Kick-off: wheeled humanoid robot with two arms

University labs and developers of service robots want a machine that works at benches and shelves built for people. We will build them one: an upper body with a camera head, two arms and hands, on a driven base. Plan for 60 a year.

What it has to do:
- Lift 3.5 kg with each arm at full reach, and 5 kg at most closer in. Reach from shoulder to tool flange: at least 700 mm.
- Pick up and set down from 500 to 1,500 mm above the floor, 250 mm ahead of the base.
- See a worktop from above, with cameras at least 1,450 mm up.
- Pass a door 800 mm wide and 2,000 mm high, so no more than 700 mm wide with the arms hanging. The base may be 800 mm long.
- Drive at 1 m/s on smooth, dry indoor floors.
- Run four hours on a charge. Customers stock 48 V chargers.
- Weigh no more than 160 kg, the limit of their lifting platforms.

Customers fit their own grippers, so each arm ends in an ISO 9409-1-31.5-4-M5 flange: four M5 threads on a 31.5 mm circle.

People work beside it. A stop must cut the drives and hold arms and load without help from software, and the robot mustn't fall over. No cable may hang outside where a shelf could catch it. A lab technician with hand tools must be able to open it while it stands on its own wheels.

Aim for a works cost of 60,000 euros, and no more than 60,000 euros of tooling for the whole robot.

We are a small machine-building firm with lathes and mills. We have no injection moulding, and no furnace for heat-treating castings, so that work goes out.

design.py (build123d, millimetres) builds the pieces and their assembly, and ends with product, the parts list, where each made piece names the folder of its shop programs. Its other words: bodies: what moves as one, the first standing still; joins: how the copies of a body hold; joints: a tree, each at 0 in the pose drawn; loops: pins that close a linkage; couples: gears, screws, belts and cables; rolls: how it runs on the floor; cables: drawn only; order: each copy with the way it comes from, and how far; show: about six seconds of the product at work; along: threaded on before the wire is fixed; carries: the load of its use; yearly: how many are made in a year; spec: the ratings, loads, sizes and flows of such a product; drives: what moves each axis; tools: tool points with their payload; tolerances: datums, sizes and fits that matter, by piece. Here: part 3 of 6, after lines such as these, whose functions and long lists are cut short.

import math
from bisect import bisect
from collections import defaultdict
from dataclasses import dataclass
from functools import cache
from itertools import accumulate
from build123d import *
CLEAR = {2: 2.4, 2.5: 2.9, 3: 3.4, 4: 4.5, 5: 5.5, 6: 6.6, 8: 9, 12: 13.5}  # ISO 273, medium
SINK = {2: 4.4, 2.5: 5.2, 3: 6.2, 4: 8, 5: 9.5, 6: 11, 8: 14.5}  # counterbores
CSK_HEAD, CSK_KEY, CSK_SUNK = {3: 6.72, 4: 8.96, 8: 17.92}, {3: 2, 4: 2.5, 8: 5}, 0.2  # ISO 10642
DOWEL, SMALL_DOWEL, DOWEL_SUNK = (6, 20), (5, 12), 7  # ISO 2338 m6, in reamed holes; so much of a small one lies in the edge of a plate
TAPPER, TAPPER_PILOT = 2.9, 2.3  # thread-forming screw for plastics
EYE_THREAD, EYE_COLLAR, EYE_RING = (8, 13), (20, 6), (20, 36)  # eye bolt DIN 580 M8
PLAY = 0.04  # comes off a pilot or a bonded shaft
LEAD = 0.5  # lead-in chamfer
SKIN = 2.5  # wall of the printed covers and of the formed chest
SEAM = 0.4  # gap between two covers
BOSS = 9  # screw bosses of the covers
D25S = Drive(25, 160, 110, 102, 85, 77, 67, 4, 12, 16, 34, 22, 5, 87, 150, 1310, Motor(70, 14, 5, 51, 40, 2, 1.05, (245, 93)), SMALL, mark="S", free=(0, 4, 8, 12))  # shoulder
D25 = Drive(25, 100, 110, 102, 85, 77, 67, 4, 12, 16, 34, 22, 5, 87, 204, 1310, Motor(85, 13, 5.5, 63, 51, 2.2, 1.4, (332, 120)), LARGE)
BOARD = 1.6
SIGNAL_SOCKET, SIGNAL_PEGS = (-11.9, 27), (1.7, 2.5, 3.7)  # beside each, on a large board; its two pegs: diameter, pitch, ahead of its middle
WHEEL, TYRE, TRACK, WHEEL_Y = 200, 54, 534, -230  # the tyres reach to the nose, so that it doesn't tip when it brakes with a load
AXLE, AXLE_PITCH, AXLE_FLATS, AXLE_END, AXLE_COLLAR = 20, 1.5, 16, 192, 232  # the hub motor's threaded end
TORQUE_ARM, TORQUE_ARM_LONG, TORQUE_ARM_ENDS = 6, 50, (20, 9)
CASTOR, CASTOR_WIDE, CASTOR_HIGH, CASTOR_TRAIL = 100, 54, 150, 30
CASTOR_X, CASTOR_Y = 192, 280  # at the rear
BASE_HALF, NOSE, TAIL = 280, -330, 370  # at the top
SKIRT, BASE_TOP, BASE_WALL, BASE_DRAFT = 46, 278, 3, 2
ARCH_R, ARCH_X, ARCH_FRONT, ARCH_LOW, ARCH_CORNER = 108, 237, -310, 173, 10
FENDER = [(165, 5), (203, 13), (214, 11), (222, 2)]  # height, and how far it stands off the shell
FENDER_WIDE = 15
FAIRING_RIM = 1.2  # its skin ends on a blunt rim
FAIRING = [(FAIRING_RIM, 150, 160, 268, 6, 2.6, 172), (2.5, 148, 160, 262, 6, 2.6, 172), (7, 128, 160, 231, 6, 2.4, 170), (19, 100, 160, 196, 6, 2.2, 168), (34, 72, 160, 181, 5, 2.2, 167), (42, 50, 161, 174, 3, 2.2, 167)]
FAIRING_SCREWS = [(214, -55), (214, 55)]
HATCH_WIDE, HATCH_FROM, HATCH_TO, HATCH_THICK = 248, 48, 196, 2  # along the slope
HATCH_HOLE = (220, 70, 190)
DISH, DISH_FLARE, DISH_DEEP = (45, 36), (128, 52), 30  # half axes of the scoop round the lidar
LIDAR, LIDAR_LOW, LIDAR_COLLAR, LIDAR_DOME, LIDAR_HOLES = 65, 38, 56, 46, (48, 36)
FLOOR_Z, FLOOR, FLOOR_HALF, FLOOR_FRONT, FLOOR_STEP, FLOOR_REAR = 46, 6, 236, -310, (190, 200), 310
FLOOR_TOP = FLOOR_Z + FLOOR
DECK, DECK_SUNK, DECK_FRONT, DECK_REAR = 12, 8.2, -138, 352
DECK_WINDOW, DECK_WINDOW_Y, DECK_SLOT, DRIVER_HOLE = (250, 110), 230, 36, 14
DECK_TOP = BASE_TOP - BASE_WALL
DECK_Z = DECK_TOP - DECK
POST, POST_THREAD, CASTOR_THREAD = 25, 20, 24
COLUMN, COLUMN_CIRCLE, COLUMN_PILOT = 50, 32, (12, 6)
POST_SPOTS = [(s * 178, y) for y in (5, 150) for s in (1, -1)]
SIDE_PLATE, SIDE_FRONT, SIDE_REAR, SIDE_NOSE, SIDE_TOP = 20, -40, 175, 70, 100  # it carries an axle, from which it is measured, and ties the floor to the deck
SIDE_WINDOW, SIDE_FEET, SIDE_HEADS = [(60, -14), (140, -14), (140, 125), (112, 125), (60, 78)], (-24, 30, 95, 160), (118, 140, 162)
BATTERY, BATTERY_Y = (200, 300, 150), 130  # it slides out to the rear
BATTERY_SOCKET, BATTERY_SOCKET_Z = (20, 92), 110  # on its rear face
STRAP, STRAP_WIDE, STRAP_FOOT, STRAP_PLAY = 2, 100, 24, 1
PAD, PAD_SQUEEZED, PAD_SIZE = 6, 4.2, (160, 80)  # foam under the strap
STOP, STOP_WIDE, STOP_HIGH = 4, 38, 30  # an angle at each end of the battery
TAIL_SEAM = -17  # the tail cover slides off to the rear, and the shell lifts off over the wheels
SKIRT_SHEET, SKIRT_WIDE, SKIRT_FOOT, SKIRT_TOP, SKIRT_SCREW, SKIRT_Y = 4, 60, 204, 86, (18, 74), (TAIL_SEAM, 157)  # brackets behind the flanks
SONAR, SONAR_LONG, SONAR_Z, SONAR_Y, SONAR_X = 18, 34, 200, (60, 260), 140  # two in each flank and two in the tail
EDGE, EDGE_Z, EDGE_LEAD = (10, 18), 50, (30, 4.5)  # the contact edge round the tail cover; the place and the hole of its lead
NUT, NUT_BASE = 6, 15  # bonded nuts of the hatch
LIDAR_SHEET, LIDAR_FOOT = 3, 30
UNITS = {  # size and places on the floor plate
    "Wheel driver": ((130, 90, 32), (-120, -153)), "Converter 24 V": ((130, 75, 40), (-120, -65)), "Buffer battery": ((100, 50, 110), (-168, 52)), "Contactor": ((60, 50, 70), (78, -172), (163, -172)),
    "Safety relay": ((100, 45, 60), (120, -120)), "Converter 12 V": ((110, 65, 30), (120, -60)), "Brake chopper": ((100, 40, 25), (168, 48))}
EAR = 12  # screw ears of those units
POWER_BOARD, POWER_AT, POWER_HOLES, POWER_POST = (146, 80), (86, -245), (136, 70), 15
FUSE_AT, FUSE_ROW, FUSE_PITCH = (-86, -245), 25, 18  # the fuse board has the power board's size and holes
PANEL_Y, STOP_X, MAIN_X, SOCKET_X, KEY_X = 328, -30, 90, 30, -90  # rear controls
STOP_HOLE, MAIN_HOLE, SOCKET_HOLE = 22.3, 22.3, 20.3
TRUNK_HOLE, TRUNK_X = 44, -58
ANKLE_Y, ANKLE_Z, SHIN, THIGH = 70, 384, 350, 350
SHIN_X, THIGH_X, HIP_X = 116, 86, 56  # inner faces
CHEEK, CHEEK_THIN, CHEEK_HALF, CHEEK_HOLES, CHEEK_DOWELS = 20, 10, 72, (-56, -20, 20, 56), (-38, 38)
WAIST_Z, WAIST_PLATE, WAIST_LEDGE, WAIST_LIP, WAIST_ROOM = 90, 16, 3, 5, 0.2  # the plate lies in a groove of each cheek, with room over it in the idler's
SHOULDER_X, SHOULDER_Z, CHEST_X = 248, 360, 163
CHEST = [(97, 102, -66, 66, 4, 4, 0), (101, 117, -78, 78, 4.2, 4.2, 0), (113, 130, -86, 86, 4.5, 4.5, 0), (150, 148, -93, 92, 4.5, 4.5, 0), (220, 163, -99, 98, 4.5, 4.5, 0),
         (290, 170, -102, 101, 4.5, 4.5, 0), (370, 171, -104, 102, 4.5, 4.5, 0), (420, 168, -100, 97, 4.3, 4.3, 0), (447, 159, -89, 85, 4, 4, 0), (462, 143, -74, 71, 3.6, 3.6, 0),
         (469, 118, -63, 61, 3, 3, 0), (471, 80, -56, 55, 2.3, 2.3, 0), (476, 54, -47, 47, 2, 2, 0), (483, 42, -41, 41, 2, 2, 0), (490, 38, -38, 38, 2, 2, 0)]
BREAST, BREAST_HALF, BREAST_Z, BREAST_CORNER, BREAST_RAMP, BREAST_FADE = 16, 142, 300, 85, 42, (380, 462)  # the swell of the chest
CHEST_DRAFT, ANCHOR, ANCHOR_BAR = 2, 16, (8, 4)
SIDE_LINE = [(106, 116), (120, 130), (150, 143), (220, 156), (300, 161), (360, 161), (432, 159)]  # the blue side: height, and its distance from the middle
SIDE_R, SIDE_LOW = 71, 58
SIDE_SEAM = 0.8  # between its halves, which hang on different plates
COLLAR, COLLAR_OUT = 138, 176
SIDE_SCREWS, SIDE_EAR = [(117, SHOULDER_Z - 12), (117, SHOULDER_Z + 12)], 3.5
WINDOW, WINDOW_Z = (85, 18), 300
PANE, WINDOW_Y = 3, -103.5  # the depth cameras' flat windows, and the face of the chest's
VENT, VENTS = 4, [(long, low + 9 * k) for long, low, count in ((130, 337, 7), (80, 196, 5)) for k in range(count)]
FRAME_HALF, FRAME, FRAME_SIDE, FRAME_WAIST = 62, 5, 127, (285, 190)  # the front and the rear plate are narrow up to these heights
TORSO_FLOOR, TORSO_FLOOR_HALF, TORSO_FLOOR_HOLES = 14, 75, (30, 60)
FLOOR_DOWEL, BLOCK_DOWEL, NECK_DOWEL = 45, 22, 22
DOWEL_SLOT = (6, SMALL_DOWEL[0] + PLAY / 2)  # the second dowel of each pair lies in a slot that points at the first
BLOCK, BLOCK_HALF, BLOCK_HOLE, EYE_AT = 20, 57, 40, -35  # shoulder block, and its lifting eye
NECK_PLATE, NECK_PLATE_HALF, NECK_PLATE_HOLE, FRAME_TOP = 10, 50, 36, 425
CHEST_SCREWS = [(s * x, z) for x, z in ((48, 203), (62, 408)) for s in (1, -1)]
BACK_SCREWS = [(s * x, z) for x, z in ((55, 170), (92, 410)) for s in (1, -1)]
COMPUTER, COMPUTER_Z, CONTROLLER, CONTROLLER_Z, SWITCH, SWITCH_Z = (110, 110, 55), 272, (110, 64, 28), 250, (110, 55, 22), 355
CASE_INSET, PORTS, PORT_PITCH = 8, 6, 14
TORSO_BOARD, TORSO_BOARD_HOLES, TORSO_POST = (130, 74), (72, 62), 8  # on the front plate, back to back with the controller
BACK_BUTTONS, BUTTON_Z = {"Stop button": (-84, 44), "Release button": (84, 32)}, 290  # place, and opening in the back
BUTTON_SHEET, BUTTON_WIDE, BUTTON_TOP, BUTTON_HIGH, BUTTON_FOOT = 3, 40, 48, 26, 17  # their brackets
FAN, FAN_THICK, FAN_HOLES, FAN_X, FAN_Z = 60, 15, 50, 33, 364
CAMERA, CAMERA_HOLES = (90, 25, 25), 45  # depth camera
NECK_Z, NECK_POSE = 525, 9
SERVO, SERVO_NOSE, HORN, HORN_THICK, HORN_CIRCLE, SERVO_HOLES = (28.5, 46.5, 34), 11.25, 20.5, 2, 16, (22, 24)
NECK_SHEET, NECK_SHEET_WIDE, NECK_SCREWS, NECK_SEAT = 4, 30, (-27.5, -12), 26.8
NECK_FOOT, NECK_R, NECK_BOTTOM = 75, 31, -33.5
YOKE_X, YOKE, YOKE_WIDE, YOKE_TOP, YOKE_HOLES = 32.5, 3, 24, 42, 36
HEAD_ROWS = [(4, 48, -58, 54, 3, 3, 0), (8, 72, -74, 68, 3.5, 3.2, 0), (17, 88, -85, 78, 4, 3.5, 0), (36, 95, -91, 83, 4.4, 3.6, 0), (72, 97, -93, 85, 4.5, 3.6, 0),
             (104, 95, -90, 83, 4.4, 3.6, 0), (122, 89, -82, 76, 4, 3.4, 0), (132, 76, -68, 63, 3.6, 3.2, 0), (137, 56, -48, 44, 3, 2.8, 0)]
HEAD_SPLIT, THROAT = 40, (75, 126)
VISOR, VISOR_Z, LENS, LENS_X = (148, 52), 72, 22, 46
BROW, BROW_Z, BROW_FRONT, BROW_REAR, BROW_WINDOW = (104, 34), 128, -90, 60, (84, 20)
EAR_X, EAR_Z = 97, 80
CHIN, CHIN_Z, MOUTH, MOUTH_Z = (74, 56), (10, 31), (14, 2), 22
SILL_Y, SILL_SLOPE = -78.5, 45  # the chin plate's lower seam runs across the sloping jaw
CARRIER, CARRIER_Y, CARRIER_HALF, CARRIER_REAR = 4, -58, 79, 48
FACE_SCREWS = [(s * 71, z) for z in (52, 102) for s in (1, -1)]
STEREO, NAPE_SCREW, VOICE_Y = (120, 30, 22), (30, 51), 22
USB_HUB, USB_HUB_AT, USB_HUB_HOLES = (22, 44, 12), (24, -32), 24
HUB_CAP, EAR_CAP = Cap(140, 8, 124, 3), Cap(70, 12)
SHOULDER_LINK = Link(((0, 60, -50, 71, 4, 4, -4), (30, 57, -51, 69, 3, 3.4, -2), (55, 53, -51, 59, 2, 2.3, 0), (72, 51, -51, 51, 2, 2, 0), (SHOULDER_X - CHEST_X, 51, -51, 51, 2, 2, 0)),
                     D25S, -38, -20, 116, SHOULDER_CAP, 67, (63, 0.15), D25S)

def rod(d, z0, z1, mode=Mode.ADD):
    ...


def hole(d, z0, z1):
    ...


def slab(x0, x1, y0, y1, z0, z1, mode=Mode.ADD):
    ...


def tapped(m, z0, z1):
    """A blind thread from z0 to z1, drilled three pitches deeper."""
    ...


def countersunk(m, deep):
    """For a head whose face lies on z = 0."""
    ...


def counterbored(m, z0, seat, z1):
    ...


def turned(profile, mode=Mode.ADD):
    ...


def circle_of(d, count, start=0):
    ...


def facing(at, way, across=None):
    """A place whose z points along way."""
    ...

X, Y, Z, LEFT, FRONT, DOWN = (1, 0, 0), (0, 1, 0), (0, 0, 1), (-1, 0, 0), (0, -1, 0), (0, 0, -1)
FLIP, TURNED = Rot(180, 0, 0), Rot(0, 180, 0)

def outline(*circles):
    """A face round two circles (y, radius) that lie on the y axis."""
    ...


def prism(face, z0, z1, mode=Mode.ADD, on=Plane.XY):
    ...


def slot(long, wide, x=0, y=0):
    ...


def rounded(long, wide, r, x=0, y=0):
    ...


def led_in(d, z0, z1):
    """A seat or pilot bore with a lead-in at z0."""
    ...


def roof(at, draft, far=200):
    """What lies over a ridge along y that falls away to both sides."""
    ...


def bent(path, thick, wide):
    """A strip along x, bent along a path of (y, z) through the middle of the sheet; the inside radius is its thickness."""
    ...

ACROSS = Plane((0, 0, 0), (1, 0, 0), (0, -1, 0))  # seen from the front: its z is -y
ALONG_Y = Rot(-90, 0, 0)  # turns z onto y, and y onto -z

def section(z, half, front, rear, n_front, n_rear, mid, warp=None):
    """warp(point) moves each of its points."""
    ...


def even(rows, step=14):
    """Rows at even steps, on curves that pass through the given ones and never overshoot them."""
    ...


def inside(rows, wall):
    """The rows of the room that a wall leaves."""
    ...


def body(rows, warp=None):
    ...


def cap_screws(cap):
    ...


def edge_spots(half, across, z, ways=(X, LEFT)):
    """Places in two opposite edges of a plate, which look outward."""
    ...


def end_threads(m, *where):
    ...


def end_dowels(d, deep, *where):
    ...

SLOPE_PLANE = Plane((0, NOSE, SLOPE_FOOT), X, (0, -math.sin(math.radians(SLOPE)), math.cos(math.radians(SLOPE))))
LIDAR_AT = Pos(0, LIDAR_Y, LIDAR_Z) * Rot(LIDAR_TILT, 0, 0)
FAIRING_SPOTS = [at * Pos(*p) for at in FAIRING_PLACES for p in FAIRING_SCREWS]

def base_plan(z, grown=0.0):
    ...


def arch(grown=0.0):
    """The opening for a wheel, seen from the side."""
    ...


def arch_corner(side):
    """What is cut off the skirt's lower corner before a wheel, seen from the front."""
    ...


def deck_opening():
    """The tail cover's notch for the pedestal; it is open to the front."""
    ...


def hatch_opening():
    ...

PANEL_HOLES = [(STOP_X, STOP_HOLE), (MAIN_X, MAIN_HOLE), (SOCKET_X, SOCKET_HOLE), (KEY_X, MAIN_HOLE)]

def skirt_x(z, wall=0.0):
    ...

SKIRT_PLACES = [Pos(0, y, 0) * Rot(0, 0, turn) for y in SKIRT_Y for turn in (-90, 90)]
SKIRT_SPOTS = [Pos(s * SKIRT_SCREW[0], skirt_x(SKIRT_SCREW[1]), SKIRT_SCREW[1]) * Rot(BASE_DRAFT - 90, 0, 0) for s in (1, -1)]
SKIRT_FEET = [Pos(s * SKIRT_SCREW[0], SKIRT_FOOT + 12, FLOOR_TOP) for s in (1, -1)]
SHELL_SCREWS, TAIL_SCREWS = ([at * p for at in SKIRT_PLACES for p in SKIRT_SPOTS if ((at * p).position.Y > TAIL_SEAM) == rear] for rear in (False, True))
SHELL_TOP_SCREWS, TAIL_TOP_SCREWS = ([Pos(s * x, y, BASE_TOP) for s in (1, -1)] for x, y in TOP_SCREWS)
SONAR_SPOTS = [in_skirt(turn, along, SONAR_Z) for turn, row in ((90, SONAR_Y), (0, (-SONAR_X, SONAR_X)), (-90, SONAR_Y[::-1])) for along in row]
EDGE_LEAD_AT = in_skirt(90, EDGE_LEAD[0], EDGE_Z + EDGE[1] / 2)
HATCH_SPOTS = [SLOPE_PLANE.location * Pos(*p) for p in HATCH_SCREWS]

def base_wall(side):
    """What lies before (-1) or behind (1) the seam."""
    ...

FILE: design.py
def make_base_shell():
    with BuildPart() as shell:
        add(base_wall(-1))
        for s in (1, -1):
            prism(arch(), s * ARCH_X, 2 * s * ARCH_X, Mode.SUBTRACT, Plane.YZ)
            prism(arch_corner(s), -WHEEL_Y, -NOSE, Mode.SUBTRACT, ACROSS)
        prism(hatch_opening(), -BASE_WALL - 1, 1, Mode.SUBTRACT, SLOPE_PLANE)
        with Locations(*HATCH_SPOTS, *SHELL_SCREWS, *SHELL_TOP_SCREWS):
            hole(CLEAR[3], -BASE_WALL - 1, 1)
    return shell.part


def make_tail_cover():
    with BuildPart() as cover:
        add(base_wall(1))
        prism(deck_opening(), DECK_TOP - 1, BASE_TOP + 1, Mode.SUBTRACT)
        for d, spots in ((CLEAR[3], TAIL_SCREWS + TAIL_TOP_SCREWS), (CLEAR[4], FAIRING_SPOTS), (SONAR + 0.5, SONAR_SPOTS), (EDGE_LEAD[1], [EDGE_LEAD_AT])):
            with Locations(*spots):
                hole(d, -BASE_WALL - 1, 1)
        for x, d in PANEL_HOLES:
            with Locations((x, PANEL_Y)):
                hole(d, DECK_TOP - 1, BASE_TOP + 1)
    return cover.part


def make_contact_edge():
    """A rubber profile with two switching strips in it, stuck round the tail cover; it is drawn solid"""
    proud, high = EDGE
    with BuildPart() as edge:
        loft([base_plan(EDGE_Z + z, off) for z, off in ((0, 2), (high / 3, proud), (2 * high / 3, proud), (high, 2))], ruled=True)
        extrude(base_plan(SKIRT, 0.02), BASE_TOP - SKIRT, taper=BASE_DRAFT, mode=Mode.SUBTRACT)
        slab(-2 * BASE_HALF, 2 * BASE_HALF, TAIL_SEAM + 2, 2 * TAIL, 0, BASE_TOP, Mode.INTERSECT)
    return edge.part


def make_sonar():
    with BuildPart() as sonar:
        turned([(0, -SONAR_LONG), (SONAR - 2, -SONAR_LONG, 1), (SONAR - 2, -14), (SONAR, -14), (SONAR, 0), (SONAR + 4, 0), (SONAR + 4, 2, 1), (SONAR - 3, 2), (SONAR - 3, 1.5), (0, 1.5)])
    return sonar.part


def skirt_path():
    low, within = FLOOR_TOP + SKIRT_SHEET / 2, BASE_WALL + SKIRT_SHEET / 2 + 0.03
    return [(SKIRT_FOOT, low), (skirt_x(low, within), low), (skirt_x(SKIRT_TOP, within), SKIRT_TOP)]


def make_skirt_bracket():
    """Ties the lower edges of shell and tail cover to the floor plate; y runs outward."""
    with BuildPart() as bracket:
        add(bent(skirt_path(), SKIRT_SHEET, SKIRT_WIDE))
        with Locations(*SKIRT_FEET):
            hole(CLEAR[4], -1, SKIRT_SHEET + 1)
        with Locations(*SKIRT_SPOTS):
            hole(3, -BASE_WALL - SKIRT_SHEET - 1, 0)
    return bracket.part


def make_bonded_nut():
    with BuildPart() as nut:
        turned([(3, 0), (NUT_BASE, 0), (NUT_BASE, -1), (NUT, -1), (NUT, -NUT), (3, -NUT)])
    return nut.part


def make_fender(side):
    with BuildPart() as fender:
        loft([base_plan(z, off) for z, off in FENDER], ruled=True)
        prism(arch(FENDER_WIDE) - arch(), ARCH_X + 3, 2 * ARCH_X, Mode.INTERSECT, Plane.YZ)
        extrude(base_plan(SKIRT, 0.05), BASE_TOP - SKIRT, taper=BASE_DRAFT, mode=Mode.SUBTRACT)
        if side < 0:
            mirror(about=Plane.YZ, mode=Mode.REPLACE)
    return fender.part


def make_fairing():
    """A shoulder of the deck, beside the ankle."""
    rows, turn = even(FAIRING, 10), Rot(0, 0, -90)
    room = [(z - 1, half - 22, front + SKIN + 1, rear - 16, *rest) for z, half, front, rear, *rest in FAIRING[1:4]]
    with BuildPart() as fairing:
        add(turn * body(rows))
        extrude(turn * Face(Wire(section(*rows[0]))), FAIRING_RIM, DOWN)
        add(turn * body(even([(-1, *room[0][1:]), *room[1:]], 10)), mode=Mode.SUBTRACT)
        with Locations(*FAIRING_SCREWS):
            rod(13, 0, 5.5)
            counterbored(4, 20, 3, 0)
    return fairing.part


def scoop(wall=0.0):
    with BuildPart() as room:
        for (a, b), z in ((DISH, -wall), (DISH_FLARE, DISH_DEEP)):
            with BuildSketch(Plane(LIDAR_AT).offset(z)):
                Ellipse(a + wall * (1 if z <= 0 else 3), b + wall * (0.6 if z <= 0 else 1.3))
        loft()
    return room.part


def make_hatch():
    wide, start, end = HATCH_HOLE
    with BuildPart() as hatch:
        add(scoop(SKIN))
        prism(rounded(wide - 1, end - start - 1, 12, 0, (start + end) / 2), -60, 0.5, Mode.INTERSECT, SLOPE_PLANE)
        prism(rounded(HATCH_WIDE, HATCH_TO - HATCH_FROM, 10, 0, (HATCH_FROM + HATCH_TO) / 2), 0, HATCH_THICK, on=SLOPE_PLANE)
        add(scoop(), mode=Mode.SUBTRACT)
        with Locations(LIDAR_AT):
            hole(LIDAR_COLLAR + 1.5, -10, 10)
        with Locations(*HATCH_SPOTS):
            hole(CLEAR[3], -1, HATCH_THICK)
    return hatch.part


def make_lidar():
    with BuildPart() as lidar:
        prism(rounded(LIDAR, LIDAR, 6), -LIDAR_LOW, -5)
        rod(LIDAR_COLLAR, -5, 1)
        turned([(0, 1), (LIDAR_COLLAR, 1), (LIDAR_DOME, 9), (0, 9)])
        with Locations((0, 0, 8)):
            Sphere(LIDAR_DOME / 2 - 0.5, arc_size1=0)
        with GridLocations(*LIDAR_HOLES, 2, 2):
            hole(3, -LIDAR_LOW, 8 - LIDAR_LOW)
    return lidar.part


def lidar_path():
    under = [(LIDAR_AT * Pos(0, y, -LIDAR_LOW - LIDAR_SHEET / 2)).position for y in (-LIDAR / 2, LIDAR / 2 + 12)]
    foot = FLOOR_TOP + LIDAR_SHEET / 2
    return [(under[0].Y, under[0].Z), (under[1].Y, under[1].Z), (under[1].Y, foot), (under[1].Y + LIDAR_FOOT, foot)]


LIDAR_SCREWS = [LIDAR_AT * Pos(p.position.X, p.position.Y, -LIDAR_LOW) for p in GridLocations(*LIDAR_HOLES, 2, 2).local_locations]
LIDAR_FEET = [Pos(x, lidar_path()[-1][0] - 10, FLOOR_TOP) for x in (-20, 20)]
BATTERY_AT = Pos(0, BATTERY_Y, FLOOR_TOP)
STRAP_AT, STOP_PLACES = BATTERY_AT * Rot(0, 0, 90), [BATTERY_AT * Rot(0, 0, turn) * Pos(0, BATTERY[1] / 2) for turn in (180, 0)]
STRAP_FEET = [Pos(t * (STRAP_WIDE / 2 - 15), s * (BATTERY[0] / 2 + STRAP_FOOT - 7)) for t in (1, -1) for s in (1, -1)]
STOP_FEET = [Pos(s * (STOP_WIDE / 2 - 8), STRAP_FOOT - 6) for s in (1, -1)]


def make_lidar_bracket():
    with BuildPart() as bracket:
        add(bent(lidar_path(), LIDAR_SHEET, LIDAR))
        with Locations(*LIDAR_SCREWS):
            hole(CLEAR[3], -LIDAR_SHEET - 1, 1)
        with Locations(*LIDAR_FEET):
            hole(CLEAR[4], -1, LIDAR_SHEET + 1)
    return bracket.part


def strap_path():
    half, low, high = BATTERY[0] / 2 + STRAP / 2 + STRAP_PLAY, STRAP / 2, BATTERY[2] + PAD_SQUEEZED + STRAP / 2
    return [(-half - STRAP_FOOT, low), (-half, low), (-half, high), (half, high), (half, low), (half + STRAP_FOOT, low)]


def make_battery_strap():
    with BuildPart() as strap:
        add(bent(strap_path(), STRAP, STRAP_WIDE))
        with Locations(*STRAP_FEET):
            hole(CLEAR[4], -1, STRAP + 1)
    return strap.part


def make_battery_pad():
    with BuildPart() as pad:
        slab(-PAD_SIZE[0] / 2, PAD_SIZE[0] / 2, -PAD_SIZE[1] / 2, PAD_SIZE[1] / 2, -PAD, 0)
    return pad.part


def stop_path():
    return [(STOP / 2, STOP_HIGH), (STOP / 2, STOP / 2), (STRAP_FOOT + STOP / 2, STOP / 2)]


def make_battery_stop():
    with BuildPart() as stop:
        add(bent(stop_path(), STOP, STOP_WIDE))
        with Locations(*STOP_FEET):
            hole(CLEAR[5], -1, STOP + 1)
    return stop.part


def make_battery():
    with BuildPart() as battery:
        slab(-BATTERY[0] / 2, BATTERY[0] / 2, -BATTERY[1] / 2, BATTERY[1] / 2, 0, BATTERY[2])
        fillet(battery.edges(), 4)
        slab(*BATTERY_SOCKET, BATTERY[1] / 2, BATTERY[1] / 2 + 12, BATTERY_SOCKET_Z - 12, BATTERY_SOCKET_Z + 12)  # keyed sockets
    return battery.part


def ear_spots(name):
    (long, _, _), *spots = UNITS[name]
    return [Pos(x + s * (long + EAR) / 2, y, FLOOR_TOP) for x, y in spots for s in (1, -1)]


def make_unit(name):
    """A bought electrical unit with two screw ears, cooling ribs and a row of plug-in terminals."""
    long, wide, high = UNITS[name][0]
    with BuildPart() as unit:
        prism(rounded(long, wide, 3), 0, high - 8)
        slab(-long / 2 - EAR, long / 2 + EAR, -12, 12, 0, 3)
        with GridLocations(8, 0, int(long / 8) - 1, 1):
            slab(-1, 1, 16 - wide / 2, wide / 2 - 2, high - 8, high)
        slab(8 - long / 2, long / 2 - 8, 2 - wide / 2, 12 - wide / 2, high - 8, high)
        with GridLocations(long + EAR, 0, 2, 1):
            hole(CLEAR[4], 0, 3)
    return unit.part


POWER_SPOTS, FUSE_SPOTS = ([Pos(*at, FLOOR_TOP) * p for p in GridLocations(*POWER_HOLES, 2, 2).local_locations] for at in (POWER_AT, FUSE_AT))
SIDE_PLACES = [Plane((x, WHEEL_Y, WHEEL / 2), Y, X).location for x in (AXLE_COLLAR - SIDE_PLATE, -AXLE_COLLAR)]
FLOOR_SCREWS, DECK_SCREWS = (POST_SPOTS + [(s * (AXLE_COLLAR - SIDE_PLATE / 2), WHEEL_Y + y) for y in row for s in (1, -1)] for row in (SIDE_FEET, SIDE_HEADS))


def make_board(size, holes, sockets=()):
    peg, _, inset = SIGNAL_PEGS
    with BuildPart() as board:
        prism(rounded(*size, 3), 0, BOARD)
        with GridLocations(*holes, 2, 2):
            hole(3.2, 0, BOARD)
        for side, along, apart in sockets:
            if apart:
                with Locations((side * (size[0] / 2 - inset), along)), GridLocations(0, apart, 1, 2):
                    hole(peg, 0, BOARD)
    return board.part


def make_floor_plate():
    with BuildPart() as plate:
        with BuildSketch() as plan:
            half = BATTERY[0] / 2  # the castors swing beside the tongue under the battery
            Polygon(*[(s * x, y) for s in (1, -1) for x, y in ((FLOOR_HALF, FLOOR_FRONT), (FLOOR_HALF, FLOOR_STEP[0]), (half, FLOOR_STEP[1]), (half, FLOOR_REAR))[::s]], align=None)
            fillet(plan.vertices().group_by(Axis.Y)[0], 50)
            fillet(plan.vertices().filter_by_position(Axis.Y, 0, FLOOR_REAR), 20)
        extrude(amount=FLOOR)
        with Locations(*[Pos(*p, CSK_SUNK) * FLIP for p in FLOOR_SCREWS]):  # the under side is flush, and a toe jack lifts a wheel by it
            countersunk(8, FLOOR)
        feet = LIDAR_FEET + [STRAP_AT * p for p in STRAP_FEET] + [at * p for at in SKIRT_PLACES for p in SKIRT_FEET] + [p for name in UNITS for p in ear_spots(name)]
        for m, spots in ((5, [at * p for at in STOP_PLACES for p in STOP_FEET]), (4, feet), (3, POWER_SPOTS + FUSE_SPOTS)):
            with Locations(*[(p.position.X, p.position.Y) for p in spots]):
                hole(m, 0, FLOOR)
    return plate.part


CHEEK_SPOTS = [(s * (THIGH_X + CHEEK / 2), ANKLE_Y + y) for s in (1, -1) for y in CHEEK_HOLES]
DECK_DOWELS = [(s * (THIGH_X + CHEEK / 2), ANKLE_Y + y) for s in (1, -1) for y in CHEEK_DOWELS]
CASTOR_SPOTS = [(s * CASTOR_X, CASTOR_Y) for s in (1, -1)]
COLUMN_SCREWS = circle_of(COLUMN_CIRCLE, 3, 90)


def make_deck_plate():
    with BuildPart() as deck:
        prism(rounded(2 * FLOOR_HALF, DECK_REAR - DECK_FRONT, 30, 0, (DECK_FRONT + DECK_REAR) / 2), 0, DECK)
        prism(rounded(*DECK_WINDOW, 20, 0, DECK_WINDOW_Y), 0, DECK, Mode.SUBTRACT)
        for x, _ in PANEL_HOLES:  # the fingers between these slots bear a blow on the stop button
            prism(outline((PANEL_Y, DECK_SLOT / 2), (TAIL, DECK_SLOT / 2)).moved(Pos(x, 0)), 0, DECK, Mode.SUBTRACT)
        with Locations(*DECK_SCREWS, *[(Pos(*spot) * p).position for spot in CASTOR_SPOTS for p in COLUMN_SCREWS]):
            counterbored(8, DECK, DECK - DECK_SUNK, 0)
        for d, spots in ((CLEAR[8], CHEEK_SPOTS), (DOWEL[0], DECK_DOWELS), (COLUMN_PILOT[0], CASTOR_SPOTS)):
            with Locations(*spots):
                hole(d, 0, DECK)
        with Locations((TRUNK_X, ANKLE_Y)):
            hole(TRUNK_HOLE, 0, DECK)
        over_ears = [p for name in ("Converter 24 V", "Converter 12 V", "Safety relay") for p in ear_spots(name)]  # a driver reaches their screws through the deck
        for d, spots in ((4, FAIRING_SPOTS), (3, SHELL_TOP_SCREWS + TAIL_TOP_SCREWS), (DRIVER_HOLE, over_ears)):
            with Locations(*[(p.position.X, p.position.Y) for p in spots]):
                hole(d, 0, DECK)
    return deck.part


def post_profile(d, long):
    return [(0, 0), (d, 0, LEAD), (d, long, LEAD), (0, long)]


def make_post():
    with BuildPart() as post:
        turned(post_profile(POST, DECK_Z - FLOOR_TOP))
        tapped(8, 0, POST_THREAD)
        tapped(8, DECK_Z - FLOOR_TOP, DECK_Z - FLOOR_TOP - POST_THREAD)
    return post.part


def column_profile():
    (pilot, high), long = COLUMN_PILOT, DECK_Z - CASTOR_HIGH
    return [(0, 0), (COLUMN, 0, LEAD), (COLUMN, long, LEAD), (pilot - PLAY, long), (pilot - PLAY, long + high, LEAD), (0, long + high)]


def make_castor_column():
    with BuildPart() as column:
        turned(column_profile())
        tapped(12, 0, CASTOR_THREAD)
        with Locations(*COLUMN_SCREWS):
            tapped(8, DECK_Z - CASTOR_HIGH, DECK_Z - CASTOR_HIGH - POST_THREAD)
    return column.part


def make_castor_stem():
    with BuildPart() as stem:
        turned([(0, 20), (12, 20, 1), (12, 0), (44, 0), (44, -9), (12, -9), (12, -15), (20, -15), (20, -18), (0, -18)])
    return stem.part


def make_castor_fork():
    """The wheel's swing arm presses a spring against the crown; arm and spring are drawn as part of the fork"""
    axle, half, bridge = CASTOR / 2 - CASTOR_HIGH, CASTOR_WIDE / 2 + 1, CASTOR + 6 - CASTOR_HIGH
    pivot, back = (-16, axle + 10), CASTOR_TRAIL + 20
    with BuildPart() as fork:
        with BuildSketch(Plane.YZ):
            Polygon((-26, -9.2), (-26, axle), (-6, axle), (6, -22), (back, -16), (back, -9.2), align=None)
            Polygon((-8, axle + 2), (CASTOR_TRAIL + 8, axle - 10), (back, bridge + 4), (back - 32, bridge + 4), (CASTOR_TRAIL - 12, axle + 16), (-8, axle + 18), align=None)
        extrude(amount=half + 3, both=True)
        slab(-half, half, -60, 60, -CASTOR_HIGH, -14.8, Mode.SUBTRACT)
        slab(-half, half, back - 32, back - 1, bridge, bridge + 4)
        with Locations((0, back - 16)):
            rod(30, bridge + 4, -14.8)
        hole(12.2, -20, 0)
        with Locations(facing((0, CASTOR_TRAIL, axle), X)):
            rod(8, -half, half)
        with Locations(*[facing((0, *pivot), way) for way in (X, LEFT)]):
            rod(13, half + 3, half + 7)
    return fork.part


def make_castor_wheel():
    with BuildPart() as wheel:
        with Locations(facing((0, CASTOR_TRAIL, CASTOR / 2 - CASTOR_HIGH), X)):
            rod(CASTOR, -CASTOR_WIDE / 2, CASTOR_WIDE / 2)
            fillet(wheel.edges().filter_by(GeomType.CIRCLE), 4)
            hole(8.2, -CASTOR_WIDE, CASTOR_WIDE)
    return wheel.part


def make_side_plate():
    """It lies flat, with the axle at the origin: x to the rear, y up."""
    low, high = FLOOR_TOP - WHEEL / 2, DECK_Z - WHEEL / 2
    with BuildPart() as plate:
        with BuildSketch():
            Polygon((SIDE_FRONT, low), (SIDE_REAR, low), (SIDE_REAR, high), (SIDE_TOP, high), (0, SIDE_NOSE), (SIDE_FRONT, SIDE_NOSE - 40), align=None)
            with BuildSketch(mode=Mode.SUBTRACT) as window:
                Polygon(*SIDE_WINDOW, align=None)
                fillet(window.vertices(), 12)
        extrude(amount=SIDE_PLATE)
        for face in (0, SIDE_PLATE):
            led_in(AXLE, face, SIDE_PLATE / 2)
        with Locations((0, TORQUE_ARM_LONG)):
            hole(6, 0, SIDE_PLATE)
        end_threads(8, -low, SIDE_FEET, SIDE_PLATE / 2, (FRONT,))
        end_threads(8, high, SIDE_HEADS, SIDE_PLATE / 2, (Y,))
    return plate.part


def axle_flats(grown=0.0):
    with BuildSketch() as face:
        Circle(AXLE / 2 + grown)
        Rectangle(AXLE_FLATS + 2 * grown, 2 * AXLE, mode=Mode.INTERSECT)
    return face.sketch


def make_torque_arm():
    """It sits on the axle's flats under the nut, and passes the motor's torque to the side plate."""
    with BuildPart() as arm:
        prism(outline((0, TORQUE_ARM_ENDS[0]), (TORQUE_ARM_LONG, TORQUE_ARM_ENDS[1])), 0, TORQUE_ARM)
        prism(axle_flats(0.1), 0, TORQUE_ARM, Mode.SUBTRACT)
        with Locations((0, TORQUE_ARM_LONG)):
            hole(CLEAR[6], 0, TORQUE_ARM)
    return arm.part


def make_wheel_axle():
    """Stator and axle of a hub motor; z runs outward from the robot's middle."""
    inner = (TRACK - TYRE) / 2
    with BuildPart() as axle:
        turned([(8, AXLE_END), (AXLE - PLAY, AXLE_END, 1), (AXLE - PLAY, AXLE_COLLAR), (30, AXLE_COLLAR), (30, inner + 9), (136, inner + 9), (136, inner + TYRE - 9), (0, inner + TYRE - 9), (0, inner), (8, inner)])
        for s in (1, -1):
            slab(s * AXLE_FLATS / 2, s * AXLE, -AXLE, AXLE, AXLE_END, AXLE_COLLAR - SIDE_PLATE + 2, Mode.SUBTRACT)
    return axle.part


def make_wheel_rim():
    inner = (TRACK - TYRE) / 2
    outer = inner + TYRE
    with BuildPart() as rim:
        turned([(30.4, inner + 1), (156, inner + 1), (156, outer), (0, outer), (0, outer - 8.5), (137, outer - 8.5), (137, inner + 8.5), (30.4, inner + 8.5)])
        with Locations(*cap_screws(HUB_CAP)):
            hole(3, outer - 7.5, outer)
    return rim.part


def make_tyre():
    with BuildPart() as tyre:
        rod(WHEEL, (TRACK - TYRE) / 2, (TRACK + TYRE) / 2)
        fillet(tyre.edges().filter_by(GeomType.CIRCLE), 4)
        hole(156, 0, TRACK)
    return tyre.part


def make_panel_part(name):
    """A button, a switch or the charging socket with its cap on. The panel's face lies on z = 0."""
    head = {"Stop button": [(29, 0), (29, 10), (20, 10), (20, 18), (40, 18), (40, 30, 5), (0, 30)],
            "Charging socket": [(26, 0), (26, 3), (20, 3), (20, 4), (25, 4), (25, 13, 1.5), (0, 13)],
            "Key switch": [(29, 0), (29, 9, 1.5), (20, 9), (20, 11, 1), (0, 11)]}.get(name, [(29, 0), (29, 9, 1.5), (22, 9), (22, 12, 1), (0, 12)])
    neck = 20 if name == "Charging socket" else 22
    with BuildPart() as part:
        turned([(0, -42), (neck - 2, -42), (neck - 2, -14), (neck, -14), (neck, 0), *head])
        if name == "Key switch":
            slab(-1, 1, -4, 4, 3, 11, Mode.SUBTRACT)
    return part.part

def make_panel_nut(thread):
    with BuildPart() as nut:
        with BuildSketch():
            RegularPolygon(thread / 2 + 3, 6, major_radius=False)
        extrude(amount=-4)
        hole(thread, -4, 0)
    return nut.part


# ================================================================ torso, from the hip's axis
WAIST_SEAT = WAIST_Z - D25.z_seat
BLOCK_X = CHEST_X + D25S.z_seat  # outer face of a shoulder block
FRAME_HOLES = [(s * x, z) for s in (1, -1) for x, z in (*((x, WAIST_SEAT + TORSO_FLOOR / 2) for x in TORSO_FLOOR_HOLES), *((BLOCK_X - BLOCK / 2, SHOULDER_Z + t * BLOCK_HOLE) for t in (-1, 1)),
                                                         (NECK_PLATE_HOLE, FRAME_TOP - NECK_PLATE / 2))]
BLOCK_SPOTS = [(s * (BLOCK_X - BLOCK / 2), SHOULDER_Z + t * BLOCK_DOWEL) for s in (1, -1) for t in (-1, 1)]  # dowels in the rear plate, further screws in the front one
LEVEL_DOWELS = [(FLOOR_DOWEL, WAIST_SEAT + TORSO_FLOOR / 2), (NECK_DOWEL, FRAME_TOP - NECK_PLATE / 2)]
FRAME_DOWELS = LEVEL_DOWELS + BLOCK_SPOTS[::2]
FRAME_SLOTS = [Pos(-x, z) for x, z in LEVEL_DOWELS] + [Pos(*p) * Rot(0, 0, 90) for p in BLOCK_SPOTS[1::2]]
FLOOR_DOWELS = (FRAME_HALF, (-FLOOR_DOWEL, FLOOR_DOWEL), -TORSO_FLOOR / 2, (FRONT,))  # it lies face down
BLOCK_DOWELS = (FRAME_HALF, (-BLOCK_DOWEL, BLOCK_DOWEL), -BLOCK / 2, (X,))
NECK_DOWELS = (FRAME_HALF, (-NECK_DOWEL, NECK_DOWEL), -NECK_PLATE / 2, (Y,))
EYE_SPOTS = (BLOCK_HALF, (EYE_AT,), -BLOCK / 2, (Y, FRONT))  # one block lies upside down
TORSO_BOARD_SPOTS = [(p.position.X, CONTROLLER_Z + p.position.Y) for p in GridLocations(*TORSO_BOARD_HOLES, 2, 2).local_locations]
BUTTON_FEET = [Pos(0, s * (BUTTON_TOP / 2 + BUTTON_FOOT - 7)) for s in (1, -1)]
CAMERA_SPOTS = [(s * CAMERA_HOLES / 2, WINDOW_Z) for s in (1, -1)]
FAN_SPOTS = [(s * FAN_X + t * FAN_HOLES / 2, FAN_Z + t * FAN_HOLES / 2) for s in (1, -1) for t in (1, -1)]
SERVO_SPOTS = [(s * SERVO_HOLES[0] / 2, y) for s in (1, -1) for y in (8, 8 + SERVO_HOLES[1])]


def case_spots(size, z=0):
    return [(s * (size[0] / 2 - CASE_INSET), z + t * (size[1] / 2 - CASE_INSET)) for s in (1, -1) for t in (1, -1)]


def make_torso_plate(rear):
    """It lies flat: x across the chest, y up. The rear one locates the frame's parts on dowels; the front one is only screwed on."""
    shoulder = SHOULDER_Z - BLOCK_HALF
    with BuildPart() as plate:
        with BuildSketch() as face:
            Polygon(*[(s * x, y) for s in (1, -1) for x, y in ((TORSO_FLOOR_HALF, WAIST_SEAT), (TORSO_FLOOR_HALF, FRAME_WAIST[rear]), (FRAME_SIDE, shoulder), (FRAME_SIDE, FRAME_TOP))[::s]], align=None)
            fillet(face.vertices(), 8)
            with Locations(*[(s * (NECK_PLATE_HOLE + NECK_DOWEL) / 2, FRAME_TOP - NECK_PLATE / 2) for s in (1, -1)]):  # ears round the neck plate's screws and dowels
                SlotCenterToCenter(NECK_PLATE_HOLE - NECK_DOWEL, 18)
            with Locations(*[(x, BUTTON_Z) for x, _ in BACK_BUTTONS.values() if rear], (90, 358), (-90, 358)):  # lightening holes; the buttons pass the lower ones
                Circle(15, mode=Mode.SUBTRACT)
            if rear:
                with Locations(*FRAME_SLOTS):
                    SlotOverall(*DOWEL_SLOT, mode=Mode.SUBTRACT)
        extrude(amount=FRAME)
        lists = [(CLEAR[5], FRAME_HOLES), (3, [(s * x, z) for x, z in SIDE_SCREWS for s in (1, -1)])]
        if rear:
            feet = [(x, BUTTON_Z + p.position.Y) for x, _ in BACK_BUTTONS.values() for p in BUTTON_FEET]
            lists += [(SMALL_DOWEL[0], FRAME_DOWELS), (14, CHEST_SCREWS), (4, BACK_SCREWS + FAN_SPOTS + feet), (CLEAR[3], case_spots(COMPUTER, COMPUTER_Z)), (FAN - 6, [(FAN_X, FAN_Z), (-FAN_X, FAN_Z)])]
        else:
            lists += [(CLEAR[3], CHEST_SCREWS + CAMERA_SPOTS + case_spots(CONTROLLER, CONTROLLER_Z) + case_spots(SWITCH, SWITCH_Z)), (14, [(0, WINDOW_Z)]),
                      (CLEAR[5], BLOCK_SPOTS), (3, TORSO_BOARD_SPOTS)]
        for d, spots in lists:
            with Locations(*spots):
                hole(d, 0, FRAME)
    return plate.part


def make_torso_floor():
    with BuildPart() as floor:
        slab(-TORSO_FLOOR_HALF, TORSO_FLOOR_HALF, -FRAME_HALF, FRAME_HALF, -TORSO_FLOOR, 0)
        led_in(D25.barrel, 0, -TORSO_FLOOR)
        with Locations(*D25.ring_holes):
            hole(D25.bolt, -TORSO_FLOOR, 0)
        end_threads(5, FRAME_HALF, [s * x for s in (1, -1) for x in TORSO_FLOOR_HOLES], -TORSO_FLOOR / 2, (Y, FRONT))
        end_dowels(SMALL_DOWEL[0], DOWEL_SUNK, *FLOOR_DOWELS)
    return floor.part


def make_shoulder_block():
    with BuildPart() as block:
        slab(-FRAME_HALF, FRAME_HALF, -BLOCK_HALF, BLOCK_HALF, -BLOCK, 0)
        led_in(D25S.barrel, 0, -BLOCK)
        with Locations(*D25S.ring_holes):
            tapped(D25S.bolt, 0, -3 * D25S.bolt)
        end_threads(5, FRAME_HALF, (-BLOCK_HOLE, BLOCK_HOLE), -BLOCK / 2)
        end_threads(5, *BLOCK_DOWELS[:3], (LEFT,))
        with Locations(*edge_spots(*EYE_SPOTS)):
            tapped(EYE_THREAD[0], 0, -EYE_THREAD[1] - 2)
        end_dowels(SMALL_DOWEL[0], DOWEL_SUNK, *BLOCK_DOWELS)
    return block.part


def make_neck_plate():
    with BuildPart() as plate:
        slab(-NECK_PLATE_HALF, NECK_PLATE_HALF, -FRAME_HALF, FRAME_HALF, -NECK_PLATE, 0)
        prism(rounded(44, 26, 9, 0, -30), -NECK_PLATE, 0, Mode.SUBTRACT)
        with Locations(*SERVO_SPOTS):
            hole(CLEAR[2.5], -NECK_PLATE, 0)
        end_threads(5, FRAME_HALF, (-NECK_PLATE_HOLE, NECK_PLATE_HOLE), -NECK_PLATE / 2, (Y, FRONT))
        end_dowels(SMALL_DOWEL[0], DOWEL_SUNK, *NECK_DOWELS)
    return plate.part


def button_path():
    half, low, high = BUTTON_TOP / 2, BUTTON_SHEET / 2, BUTTON_HIGH - BUTTON_SHEET / 2
    return [(-half - BUTTON_FOOT, low), (-half, low), (-half, high), (half, high), (half, low), (half + BUTTON_FOOT, low)]


def make_button_bracket():
    with BuildPart() as bracket:
        add(bent(button_path(), BUTTON_SHEET, BUTTON_WIDE))
        hole(STOP_HOLE, 0, BUTTON_HIGH)
        with Locations(*BUTTON_FEET):
            hole(CLEAR[4], -1, BUTTON_SHEET + 1)
    return bracket.part


def make_case(size):
    """A computer or switch: four threads in its base, ribs on its lid, plain sockets in its upper edge."""
    long, wide, high = size
    with BuildPart() as case:
        prism(rounded(long, wide, 5), 0, high - 5)
        with GridLocations(7, 0, int(long / 7) - 1, 1):
            slab(-1, 1, 4 - wide / 2, wide / 2 - 4, high - 5, high)
        with GridLocations(PORT_PITCH, 0, PORTS, 1):
            slab(-6, 6, wide / 2 - 8, wide / 2, 4, 14, Mode.SUBTRACT)
        with Locations(*case_spots(size)):
            hole(3, 0, 8)
    return case.part


def make_fan():
    with BuildPart() as fan:
        prism(rounded(FAN, FAN, 4), 0, FAN_THICK)
        hole(FAN - 3, 0, FAN_THICK)
        rod(26, 0, FAN_THICK - 1)
        with Locations(*circle_of(0, 4, 45)):
            slab(0, FAN / 2, -1.5, 1.5, 0, 2)
        with Locations(*[p * Pos(0, 0, 8) * Rot(35, 0, 0) for p in circle_of(0, 7)]):
            slab(10, FAN / 2 - 4, -7, 7, -0.5, 0.5)
        with GridLocations(FAN_HOLES, FAN_HOLES, 2, 2):
            hole(CLEAR[4], 0, FAN_THICK)
    return fan.part


def make_depth_camera():
    with BuildPart() as camera:
        prism(slot(*CAMERA[:2]), 0, CAMERA[2])
        with GridLocations(CAMERA_HOLES, 0, 2, 1):
            hole(3, 0, 8)
        with GridLocations(19, 0, 4, 1):
            hole(9, CAMERA[2] - 1, CAMERA[2])
    return camera.part


def ease(t):
    return (t := min(max(t, 0), 1)) * t * (3 - 2 * t)


def chest_point(p, wall):
    """The breast stands out as a shield with round lower corners, which fades toward the neck. Sides and shoulders have draft from the seam."""
    within = BREAST_CORNER - math.hypot(max(abs(p.X) - BREAST_HALF + BREAST_CORNER, 0), max(BREAST_Z + BREAST_CORNER - p.Z, 0))
    swell = BREAST * ease((within - wall / 3) / BREAST_RAMP) * ease((BREAST_FADE[1] - p.Z) / (BREAST_FADE[1] - BREAST_FADE[0])) * (p.Y < -1)
    lean, shoulders = min(abs(p.Y), 45) * math.tan(math.radians(CHEST_DRAFT)), ease((p.Z - BREAST_FADE[0]) / 60) * ease((CHEST[-1][0] - 1 - p.Z) / 14)
    return p - Vector(lean * p.X / CHEST_X, swell, lean * shoulders)


@cache
def chest_body(wall=0.0):
    rows = even(CHEST, 12)
    if wall:
        rows = [r for r in inside(rows, wall) if r[0] >= CHEST[0][0] + wall - 0.2]
        rows = [[*r[:4], *(n * (1 + wall * (n - 2) / 280) for n in r[4:6]), r[6]] for r in rows]  # fuller corners keep the wall even
        rows[0][0], rows[-1][:4] = CHEST[0][0] + wall, (CHEST[-1][0] + 1, neck := CHEST[-1][1] - wall - 0.9, -neck, neck)
    with BuildPart() as chest:
        add(body(rows, lambda p: chest_point(p, wall)))
        add(roof(Pos(0, 0, rows[0][0] + 0.1) * FLIP * Rot(0, 0, 90), CHEST_DRAFT), mode=Mode.SUBTRACT)
    return chest.part


def side_outline(grown=0.0):
    """The blue side, seen along x."""
    low = SIDE_LINE[0][0]
    with BuildSketch() as face:
        add(outline((low + SIDE_LOW, SIDE_LOW + grown), (SHOULDER_Z, SIDE_R + grown)))
    return face.sketch


@cache
def chest_wall():
    with BuildPart() as wall:
        add(chest_body())
        add(chest_body(SKIN), mode=Mode.SUBTRACT)
        for s in (1, -1):
            prism(side_outline(SEAM), s * 100, s * 200, Mode.SUBTRACT, Plane.YZ)
        hole(D25.d + 4, CHEST[0][0] - 1, CHEST[0][0] + 10)
    return wall.part


def posts(spots, d, y0, y1, within):
    """Bosses along y, which end inside a wall."""
    with BuildPart() as part:
        with Locations(*[Pos(x, 0, z) * ALONG_Y for x, z in spots]):
            rod(d, y0, y1)
        add(within, mode=Mode.INTERSECT)
    return part.part


def chest_half(side):
    with BuildPart() as half:
        add(chest_wall())
        slab(-200, 200, side * SEAM / 2, side * 200, 0, 600, Mode.INTERSECT)
    return half.part


def window_opening():
    return slot(WINDOW[0] + 0.2, WINDOW[1] + 0.2, 0, WINDOW_Z)


def make_chest_shell():
    with BuildPart() as shell:
        add(chest_half(-1))
        prism(window_opening(), 50, 150, Mode.SUBTRACT, ACROSS)
    return shell.part


def make_chest_window():
    with BuildPart() as window:
        prism(slot(*WINDOW), 0, PANE)
    return window.part


def make_back_shell():
    with BuildPart() as shell:
        add(chest_half(1))
        with Locations(*[Pos(x, 0, z) * ALONG_Y for x, z in BACK_SCREWS]):
            hole(SINK[4] + 0.5, FRAME_HALF, 150)
        for x, d in BACK_BUTTONS.values():
            with Locations(Pos(-x, 0, BUTTON_Z) * ALONG_Y):
                hole(d, FRAME_HALF, 150)
        prism(Sketch([slot(long, VENT, 0, z).face() for long, z in VENTS]), -80, -150, Mode.SUBTRACT, ACROSS)
    return shell.part


def make_anchor(side, upper):
    """Two posts on a bar, bonded into the chest (-1) or the back (1)."""
    plate, spots = side * (FRAME_HALF + FRAME), (BACK_SCREWS if side > 0 else CHEST_SCREWS)[2 * upper:2 * upper + 2]
    (x, z), (high, thick) = spots[0], ANCHOR_BAR
    with BuildPart() as anchor:
        add(posts(spots, ANCHOR, plate, side * 150, chest_body(SKIN)))
        slab(-x, x, plate, plate + side * thick, z - high / 2, z + high / 2)
        with Locations(*[Pos(x, 0, z) * ALONG_Y for x, z in spots]):
            if side > 0:
                counterbored(4, 150, plate + 4, plate)
            else:
                hole(TAPPER_PILOT, plate, plate - 10)
    return anchor.part


def side_slab(inset):
    with BuildPart() as solid:
        with BuildSketch(ACROSS):
            with BuildLine():
                line = Spline(*[(x - inset, z) for z, x in SIDE_LINE])
                Polyline(line @ 1, (90, SIDE_LINE[-1][0]), (90, SIDE_LINE[0][0]), line @ 0)
            make_face()
        extrude(amount=SIDE_R + 1, both=True)
    return solid.part


def make_chest_side(hand):
    """Half of a blue side with the collar round the shoulder. Each hand is used in front on one side and behind on the other."""
    plate, bore = FRAME_HALF + FRAME, SHOULDER_LINK.tube + 3
    with BuildPart() as side:
        prism(side_outline(), 100, 200, on=Plane.YZ)
        add(side_slab(0), mode=Mode.INTERSECT)
        add(side_slab(SKIN + 0.5), mode=Mode.SUBTRACT)
        with Locations(facing((0, 0, SHOULDER_Z), X)):
            turned([(bore, CHEST_X - 5), (COLLAR, CHEST_X - 5), (COLLAR, COLLAR_OUT, 3), (bore, COLLAR_OUT)])
            hole(bore, BLOCK_X, COLLAR_OUT)
        slab(SIDE_SCREWS[0][0] - 5, CHEST_X - 4.5, -plate, -plate - SIDE_EAR, SHOULDER_Z - 17, SHOULDER_Z + 17)
        with Locations(*[Pos(x, 0, z) * ALONG_Y for x, z in SIDE_SCREWS]):
            hole(CLEAR[3], -plate, -plate - SIDE_EAR)
        slab(0, 200, -100, -SIDE_SEAM / 2, 0, 600, Mode.INTERSECT)
        if hand < 0:
            mirror(about=Plane.YZ, mode=Mode.REPLACE)
    return side.part


# ================================================================ neck and head
def make_servo_case():
    """Its axis is z, its back lies on z = 0, and its body reaches along y."""
    wide, long, high = SERVO
    with BuildPart() as case:
        prism(rounded(wide, long, 3, 0, long / 2 - SERVO_NOSE), 0, high)
        hole(8.2, 0, high)
        with Locations(*SERVO_SPOTS):
            hole(2.5, 0, 6)
        with Locations(*servo_side_spots()):
            hole(2.5, -5, 0)
    return case.part


def servo_side_spots():
    return [facing((SERVO[0] / 2, y, SERVO[2] / 2 + s * 6), X) for y in (4, 4 + SERVO_HOLES[1] - 6) for s in (1, -1)]


def make_servo_horn(idler):
    high = SERVO[2]
    with BuildPart() as horn:
        rod(8, -0.2 if idler else 1, high + 0.2)
        for z0, z1 in ((high + 0.2, high + HORN_THICK + 1), (-0.2, -HORN_THICK - 1))[:1 + idler]:
            rod(HORN, z0, z1)
            with Locations(*circle_of(HORN_CIRCLE, 4, 45)):
                hole(2, z0, z1)
    return horn.part


HORN_TOP = FRAME_TOP + SERVO[2] + HORN_THICK + 1 - NECK_Z  # from the pitch axis
PITCH_SERVO = Plane((SERVO[2] / 2, 0, 0), Y, LEFT).location


def neck_post_path():
    back = SERVO[0] / 2 + NECK_SHEET / 2
    return [(-13, HORN_TOP + NECK_SHEET / 2), (back, HORN_TOP + NECK_SHEET / 2), (back, 2)]


def make_neck_post():
    with BuildPart() as post:
        add(bent(neck_post_path(), NECK_SHEET, NECK_SHEET_WIDE))
        with Locations(*circle_of(HORN_CIRCLE, 4, 45)):
            hole(CLEAR[2], HORN_TOP - 1, HORN_TOP + NECK_SHEET + 1)
        with Locations(*[PITCH_SERVO * p for p in servo_side_spots()]):
            hole(CLEAR[2.5], -1, NECK_SHEET + 1)
        with Locations(*[Pos(0, 0, z) * ALONG_Y for z in NECK_SCREWS]):
            hole(3, SERVO[0] / 2 - 1, SERVO[0] / 2 + NECK_SHEET + 1)
    return post.part


def neck_body(wall):
    with BuildPart() as solid:
        with BuildSketch(Plane.XZ):
            with BuildLine():
                r = NECK_R - wall
                crown = CenterArc((0, 0), r, 0, 90)
                flank = TangentArc((r, 0), (NECK_FOOT / 2 - wall, NECK_BOTTOM), tangent=(0, -1))
                Polyline(flank @ 1, (0, NECK_BOTTOM), crown @ 1)
            make_face()
        revolve(axis=Axis.Z)
    return solid.part


def make_neck_cover():
    back = SERVO[0] / 2 + NECK_SHEET
    with BuildPart() as cover:
        add(neck_body(0))
        add(neck_body(2), mode=Mode.SUBTRACT)
        for d, start in ((6.4, back), (BOSS, back + 3.5)):  # the feet pass between the servo's screws
            add(posts([(0, z) for z in NECK_SCREWS], d, start, 50, neck_body(1)))
        with Locations(*[Pos(0, 0, z) * ALONG_Y for z in NECK_SCREWS]):
            hole(CLEAR[3], back, 50)
            hole(SINK[3], NECK_SEAT, 50)
        with Locations(facing((0, 0, 0), X)):
            hole(HORN + 1.5, -NECK_FOOT, NECK_FOOT)
        prism(rounded(12, 40, 5, 0, -3), 15, NECK_R + 1, Mode.SUBTRACT)  # way of the head's cable
    return cover.part


def horn_spacer_profile():
    long = YOKE_X - SERVO[2] / 2 - HORN_THICK - 1
    return [(9, 0, 0.3), (HORN, 0, 0.3), (HORN, long, 0.3), (9, long, 0.3)]


def make_horn_spacer():
    with BuildPart() as spacer:
        turned(horn_spacer_profile())
        with Locations(*circle_of(HORN_CIRCLE, 4, 45)):
            hole(CLEAR[2], 0, YOKE_X)
    return spacer.part


def head_yoke_path():
    leg, top = YOKE_X + YOKE / 2, YOKE_TOP - YOKE / 2
    return [(-leg, -YOKE_WIDE / 2), (-leg, top), (leg, top), (leg, -YOKE_WIDE / 2)]


def make_head_yoke():
    """It lies with the pitch axis along y."""
    with BuildPart() as yoke:
        add(bent(head_yoke_path(), YOKE, YOKE_WIDE))
        prism(outline((0, YOKE_WIDE / 2), (2 * YOKE_TOP, YOKE_WIDE / 2 + 0.01)), -2 * YOKE_X, 2 * YOKE_X, Mode.INTERSECT, ACROSS)
        with Locations(*[ALONG_Y * p for p in circle_of(HORN_CIRCLE, 4, 45)]):
            hole(CLEAR[2], -2 * YOKE_X, 2 * YOKE_X)
        with GridLocations(0, YOKE_HOLES, 1, 2):
            hole(3, YOKE_TOP - YOKE - 1, YOKE_TOP + 1)
    return yoke.part


HEAD_CAMERA_SPOTS = [(s * CAMERA_HOLES / 2, z) for s in (1, -1) for z in (VISOR_Z, BROW_Z)]
USB_HUB_SPOTS = [Pos(0, s * USB_HUB_HOLES / 2) for s in (1, -1)]


def make_head_carrier():
    top, low = BROW_Z + 9, YOKE_TOP + CARRIER
    with BuildPart() as carrier:
        with BuildSketch(ACROSS.offset(-CARRIER_Y)) as face:
            Polygon(*[(s * x, z) for s in (1, -1) for x, z in ((CARRIER_HALF, YOKE_TOP), (CARRIER_HALF, 109), (36, 112), (32, top))[::s]], align=None)
            fillet(face.vertices().filter_by_position(Axis.Y, low, top), 4)
            with Locations((0, 100)):
                SlotOverall(50, 16, mode=Mode.SUBTRACT)
        extrude(amount=-CARRIER)
        slab(-40, 40, CARRIER_Y, CARRIER_REAR, YOKE_TOP, low)
        prism(rounded(22, 28, 8, 0, -32), YOKE_TOP, low, Mode.SUBTRACT)
        for s in (1, -1):
            with BuildSketch(Plane.YZ.offset(s * 38)):
                Polygon((CARRIER_Y, low), (CARRIER_REAR - 14, low), (CARRIER_Y, 108), align=None)
            extrude(amount=2, both=True)
            slab(s * (NAPE_SCREW[0] - 5), s * (NAPE_SCREW[0] + 5), CARRIER_REAR - 13, CARRIER_REAR, low, NAPE_SCREW[1] + 5)
        with Locations((YOKE_HOLES / 2, 0), (-YOKE_HOLES / 2, 0), *[Pos(*USB_HUB_AT) * p for p in USB_HUB_SPOTS]):
            hole(CLEAR[3], YOKE_TOP, low)
        with Locations(*[Pos(x, 0, z) * ALONG_Y for x, z in HEAD_CAMERA_SPOTS + FACE_SCREWS]):
            hole(CLEAR[3], CARRIER_Y, CARRIER_Y + CARRIER)
        with Locations(*[Pos(s * NAPE_SCREW[0], 0, NAPE_SCREW[1]) * ALONG_Y for s in (1, -1)]):
            hole(TAPPER_PILOT, CARRIER_REAR - 11.5, CARRIER_REAR)
    return carrier.part


def make_stereo_camera():
    with BuildPart() as camera:
        prism(rounded(*STEREO[:2], 6), 0, STEREO[2])
        with GridLocations(2 * LENS_X, 0, 2, 1):
            turned([(0, STEREO[2]), (LENS, STEREO[2]), (LENS, STEREO[2] + 11, 1), (LENS - 6, STEREO[2] + 11), (LENS - 10, STEREO[2] + 9.5), (0, STEREO[2] + 11)])
        with GridLocations(CAMERA_HOLES, 0, 2, 1):
            hole(3, 0, 8)
    return camera.part


def make_usb_hub():
    wide, long, high = USB_HUB
    with BuildPart() as hub:
        prism(rounded(wide, long, 2), 0, high)
        with GridLocations(0, long / 5, 1, 5):  # keyed sockets
            slab(-5, 5, -2, 2, high - 4, high, Mode.SUBTRACT)
        with Locations(*USB_HUB_SPOTS):
            hole(3, 0, 7)
    return hub.part


def make_voice_module():
    with BuildPart() as module:
        prism(rounded(44, 30, 5), 0, 12)
        hole(24, 10, 12)
    return module.part


@cache
def head_body(wall=0.0):
    rows = even(HEAD_ROWS, 9)
    if wall:
        rows = inside(rows, wall)
        rows[0][0], rows[-1][0] = HEAD_ROWS[0][0] + wall, HEAD_ROWS[-1][0] - wall
    with BuildPart() as brow:
        prism(slot(BROW[0] - 2 * wall, BROW[1] - 2 * wall, 0, BROW_Z), wall - BROW_REAR, -BROW_FRONT - wall, on=ACROSS)
        fillet(brow.edges().group_by(Axis.Y)[-1], 16 - wall)
        fillet(brow.edges().group_by(Axis.Y)[0], 5 - wall)
    return body(rows).fuse(brow.part.solid())


@cache
def head_wall():
    with BuildPart() as wall:
        add(head_body())
        for way in (X, LEFT):
            with Locations(facing((0, 0, EAR_Z), way)):
                rod(EAR_CAP.d, 80, EAR_X + 0.5)
        add(head_body(SKIN), mode=Mode.SUBTRACT)
        prism(rounded(*THROAT, 8), 0, 12, Mode.SUBTRACT)
    return wall.part


def face_openings(grown):
    """Visor, brow window and chin plate, seen from the front."""
    (low, high), (z0, z1) = CHIN, CHIN_Z
    with BuildSketch() as chin:
        with Locations((0, (z0 + z1) / 2)):
            Trapezoid(low + grown, z1 - z0 + grown, math.degrees(math.atan2(2 * (z1 - z0), low - high)))
        fillet(chin.vertices(), 3)
    return slot(VISOR[0] + grown, VISOR[1] + grown, 0, VISOR_Z), slot(BROW_WINDOW[0] + grown, BROW_WINDOW[1] + grown, 0, BROW_Z), chin.sketch


def face_insert(which):
    with BuildPart() as insert:
        prism(face_openings(0)[which], (70, 83, 62)[which], 120, on=ACROSS)
        add(head_wall(), mode=Mode.INTERSECT)
    return insert.part


def make_visor():
    with BuildPart() as visor:
        add(face_insert(0))
        with Locations(*[Pos(s * LENS_X, 0, VISOR_Z) * ALONG_Y for s in (1, -1)]):
            hole(LENS + 0.6, -120, -70)
    return visor.part


def make_brow_window():
    with BuildPart() as window:
        prism(slot(*BROW_WINDOW), 0, PANE)
    return window.part


CHIN_SILL = Plane(Pos(0, SILL_Y, CHIN_Z[0]) * Rot(SILL_SLOPE, 0, 0))


def make_chin_plate():
    with BuildPart() as plate:
        add(face_insert(2))
        split(bisect_by=CHIN_SILL)
        prism(slot(*MOUTH, 0, MOUTH_Z), 70, 120, Mode.SUBTRACT, ACROSS)
    return plate.part
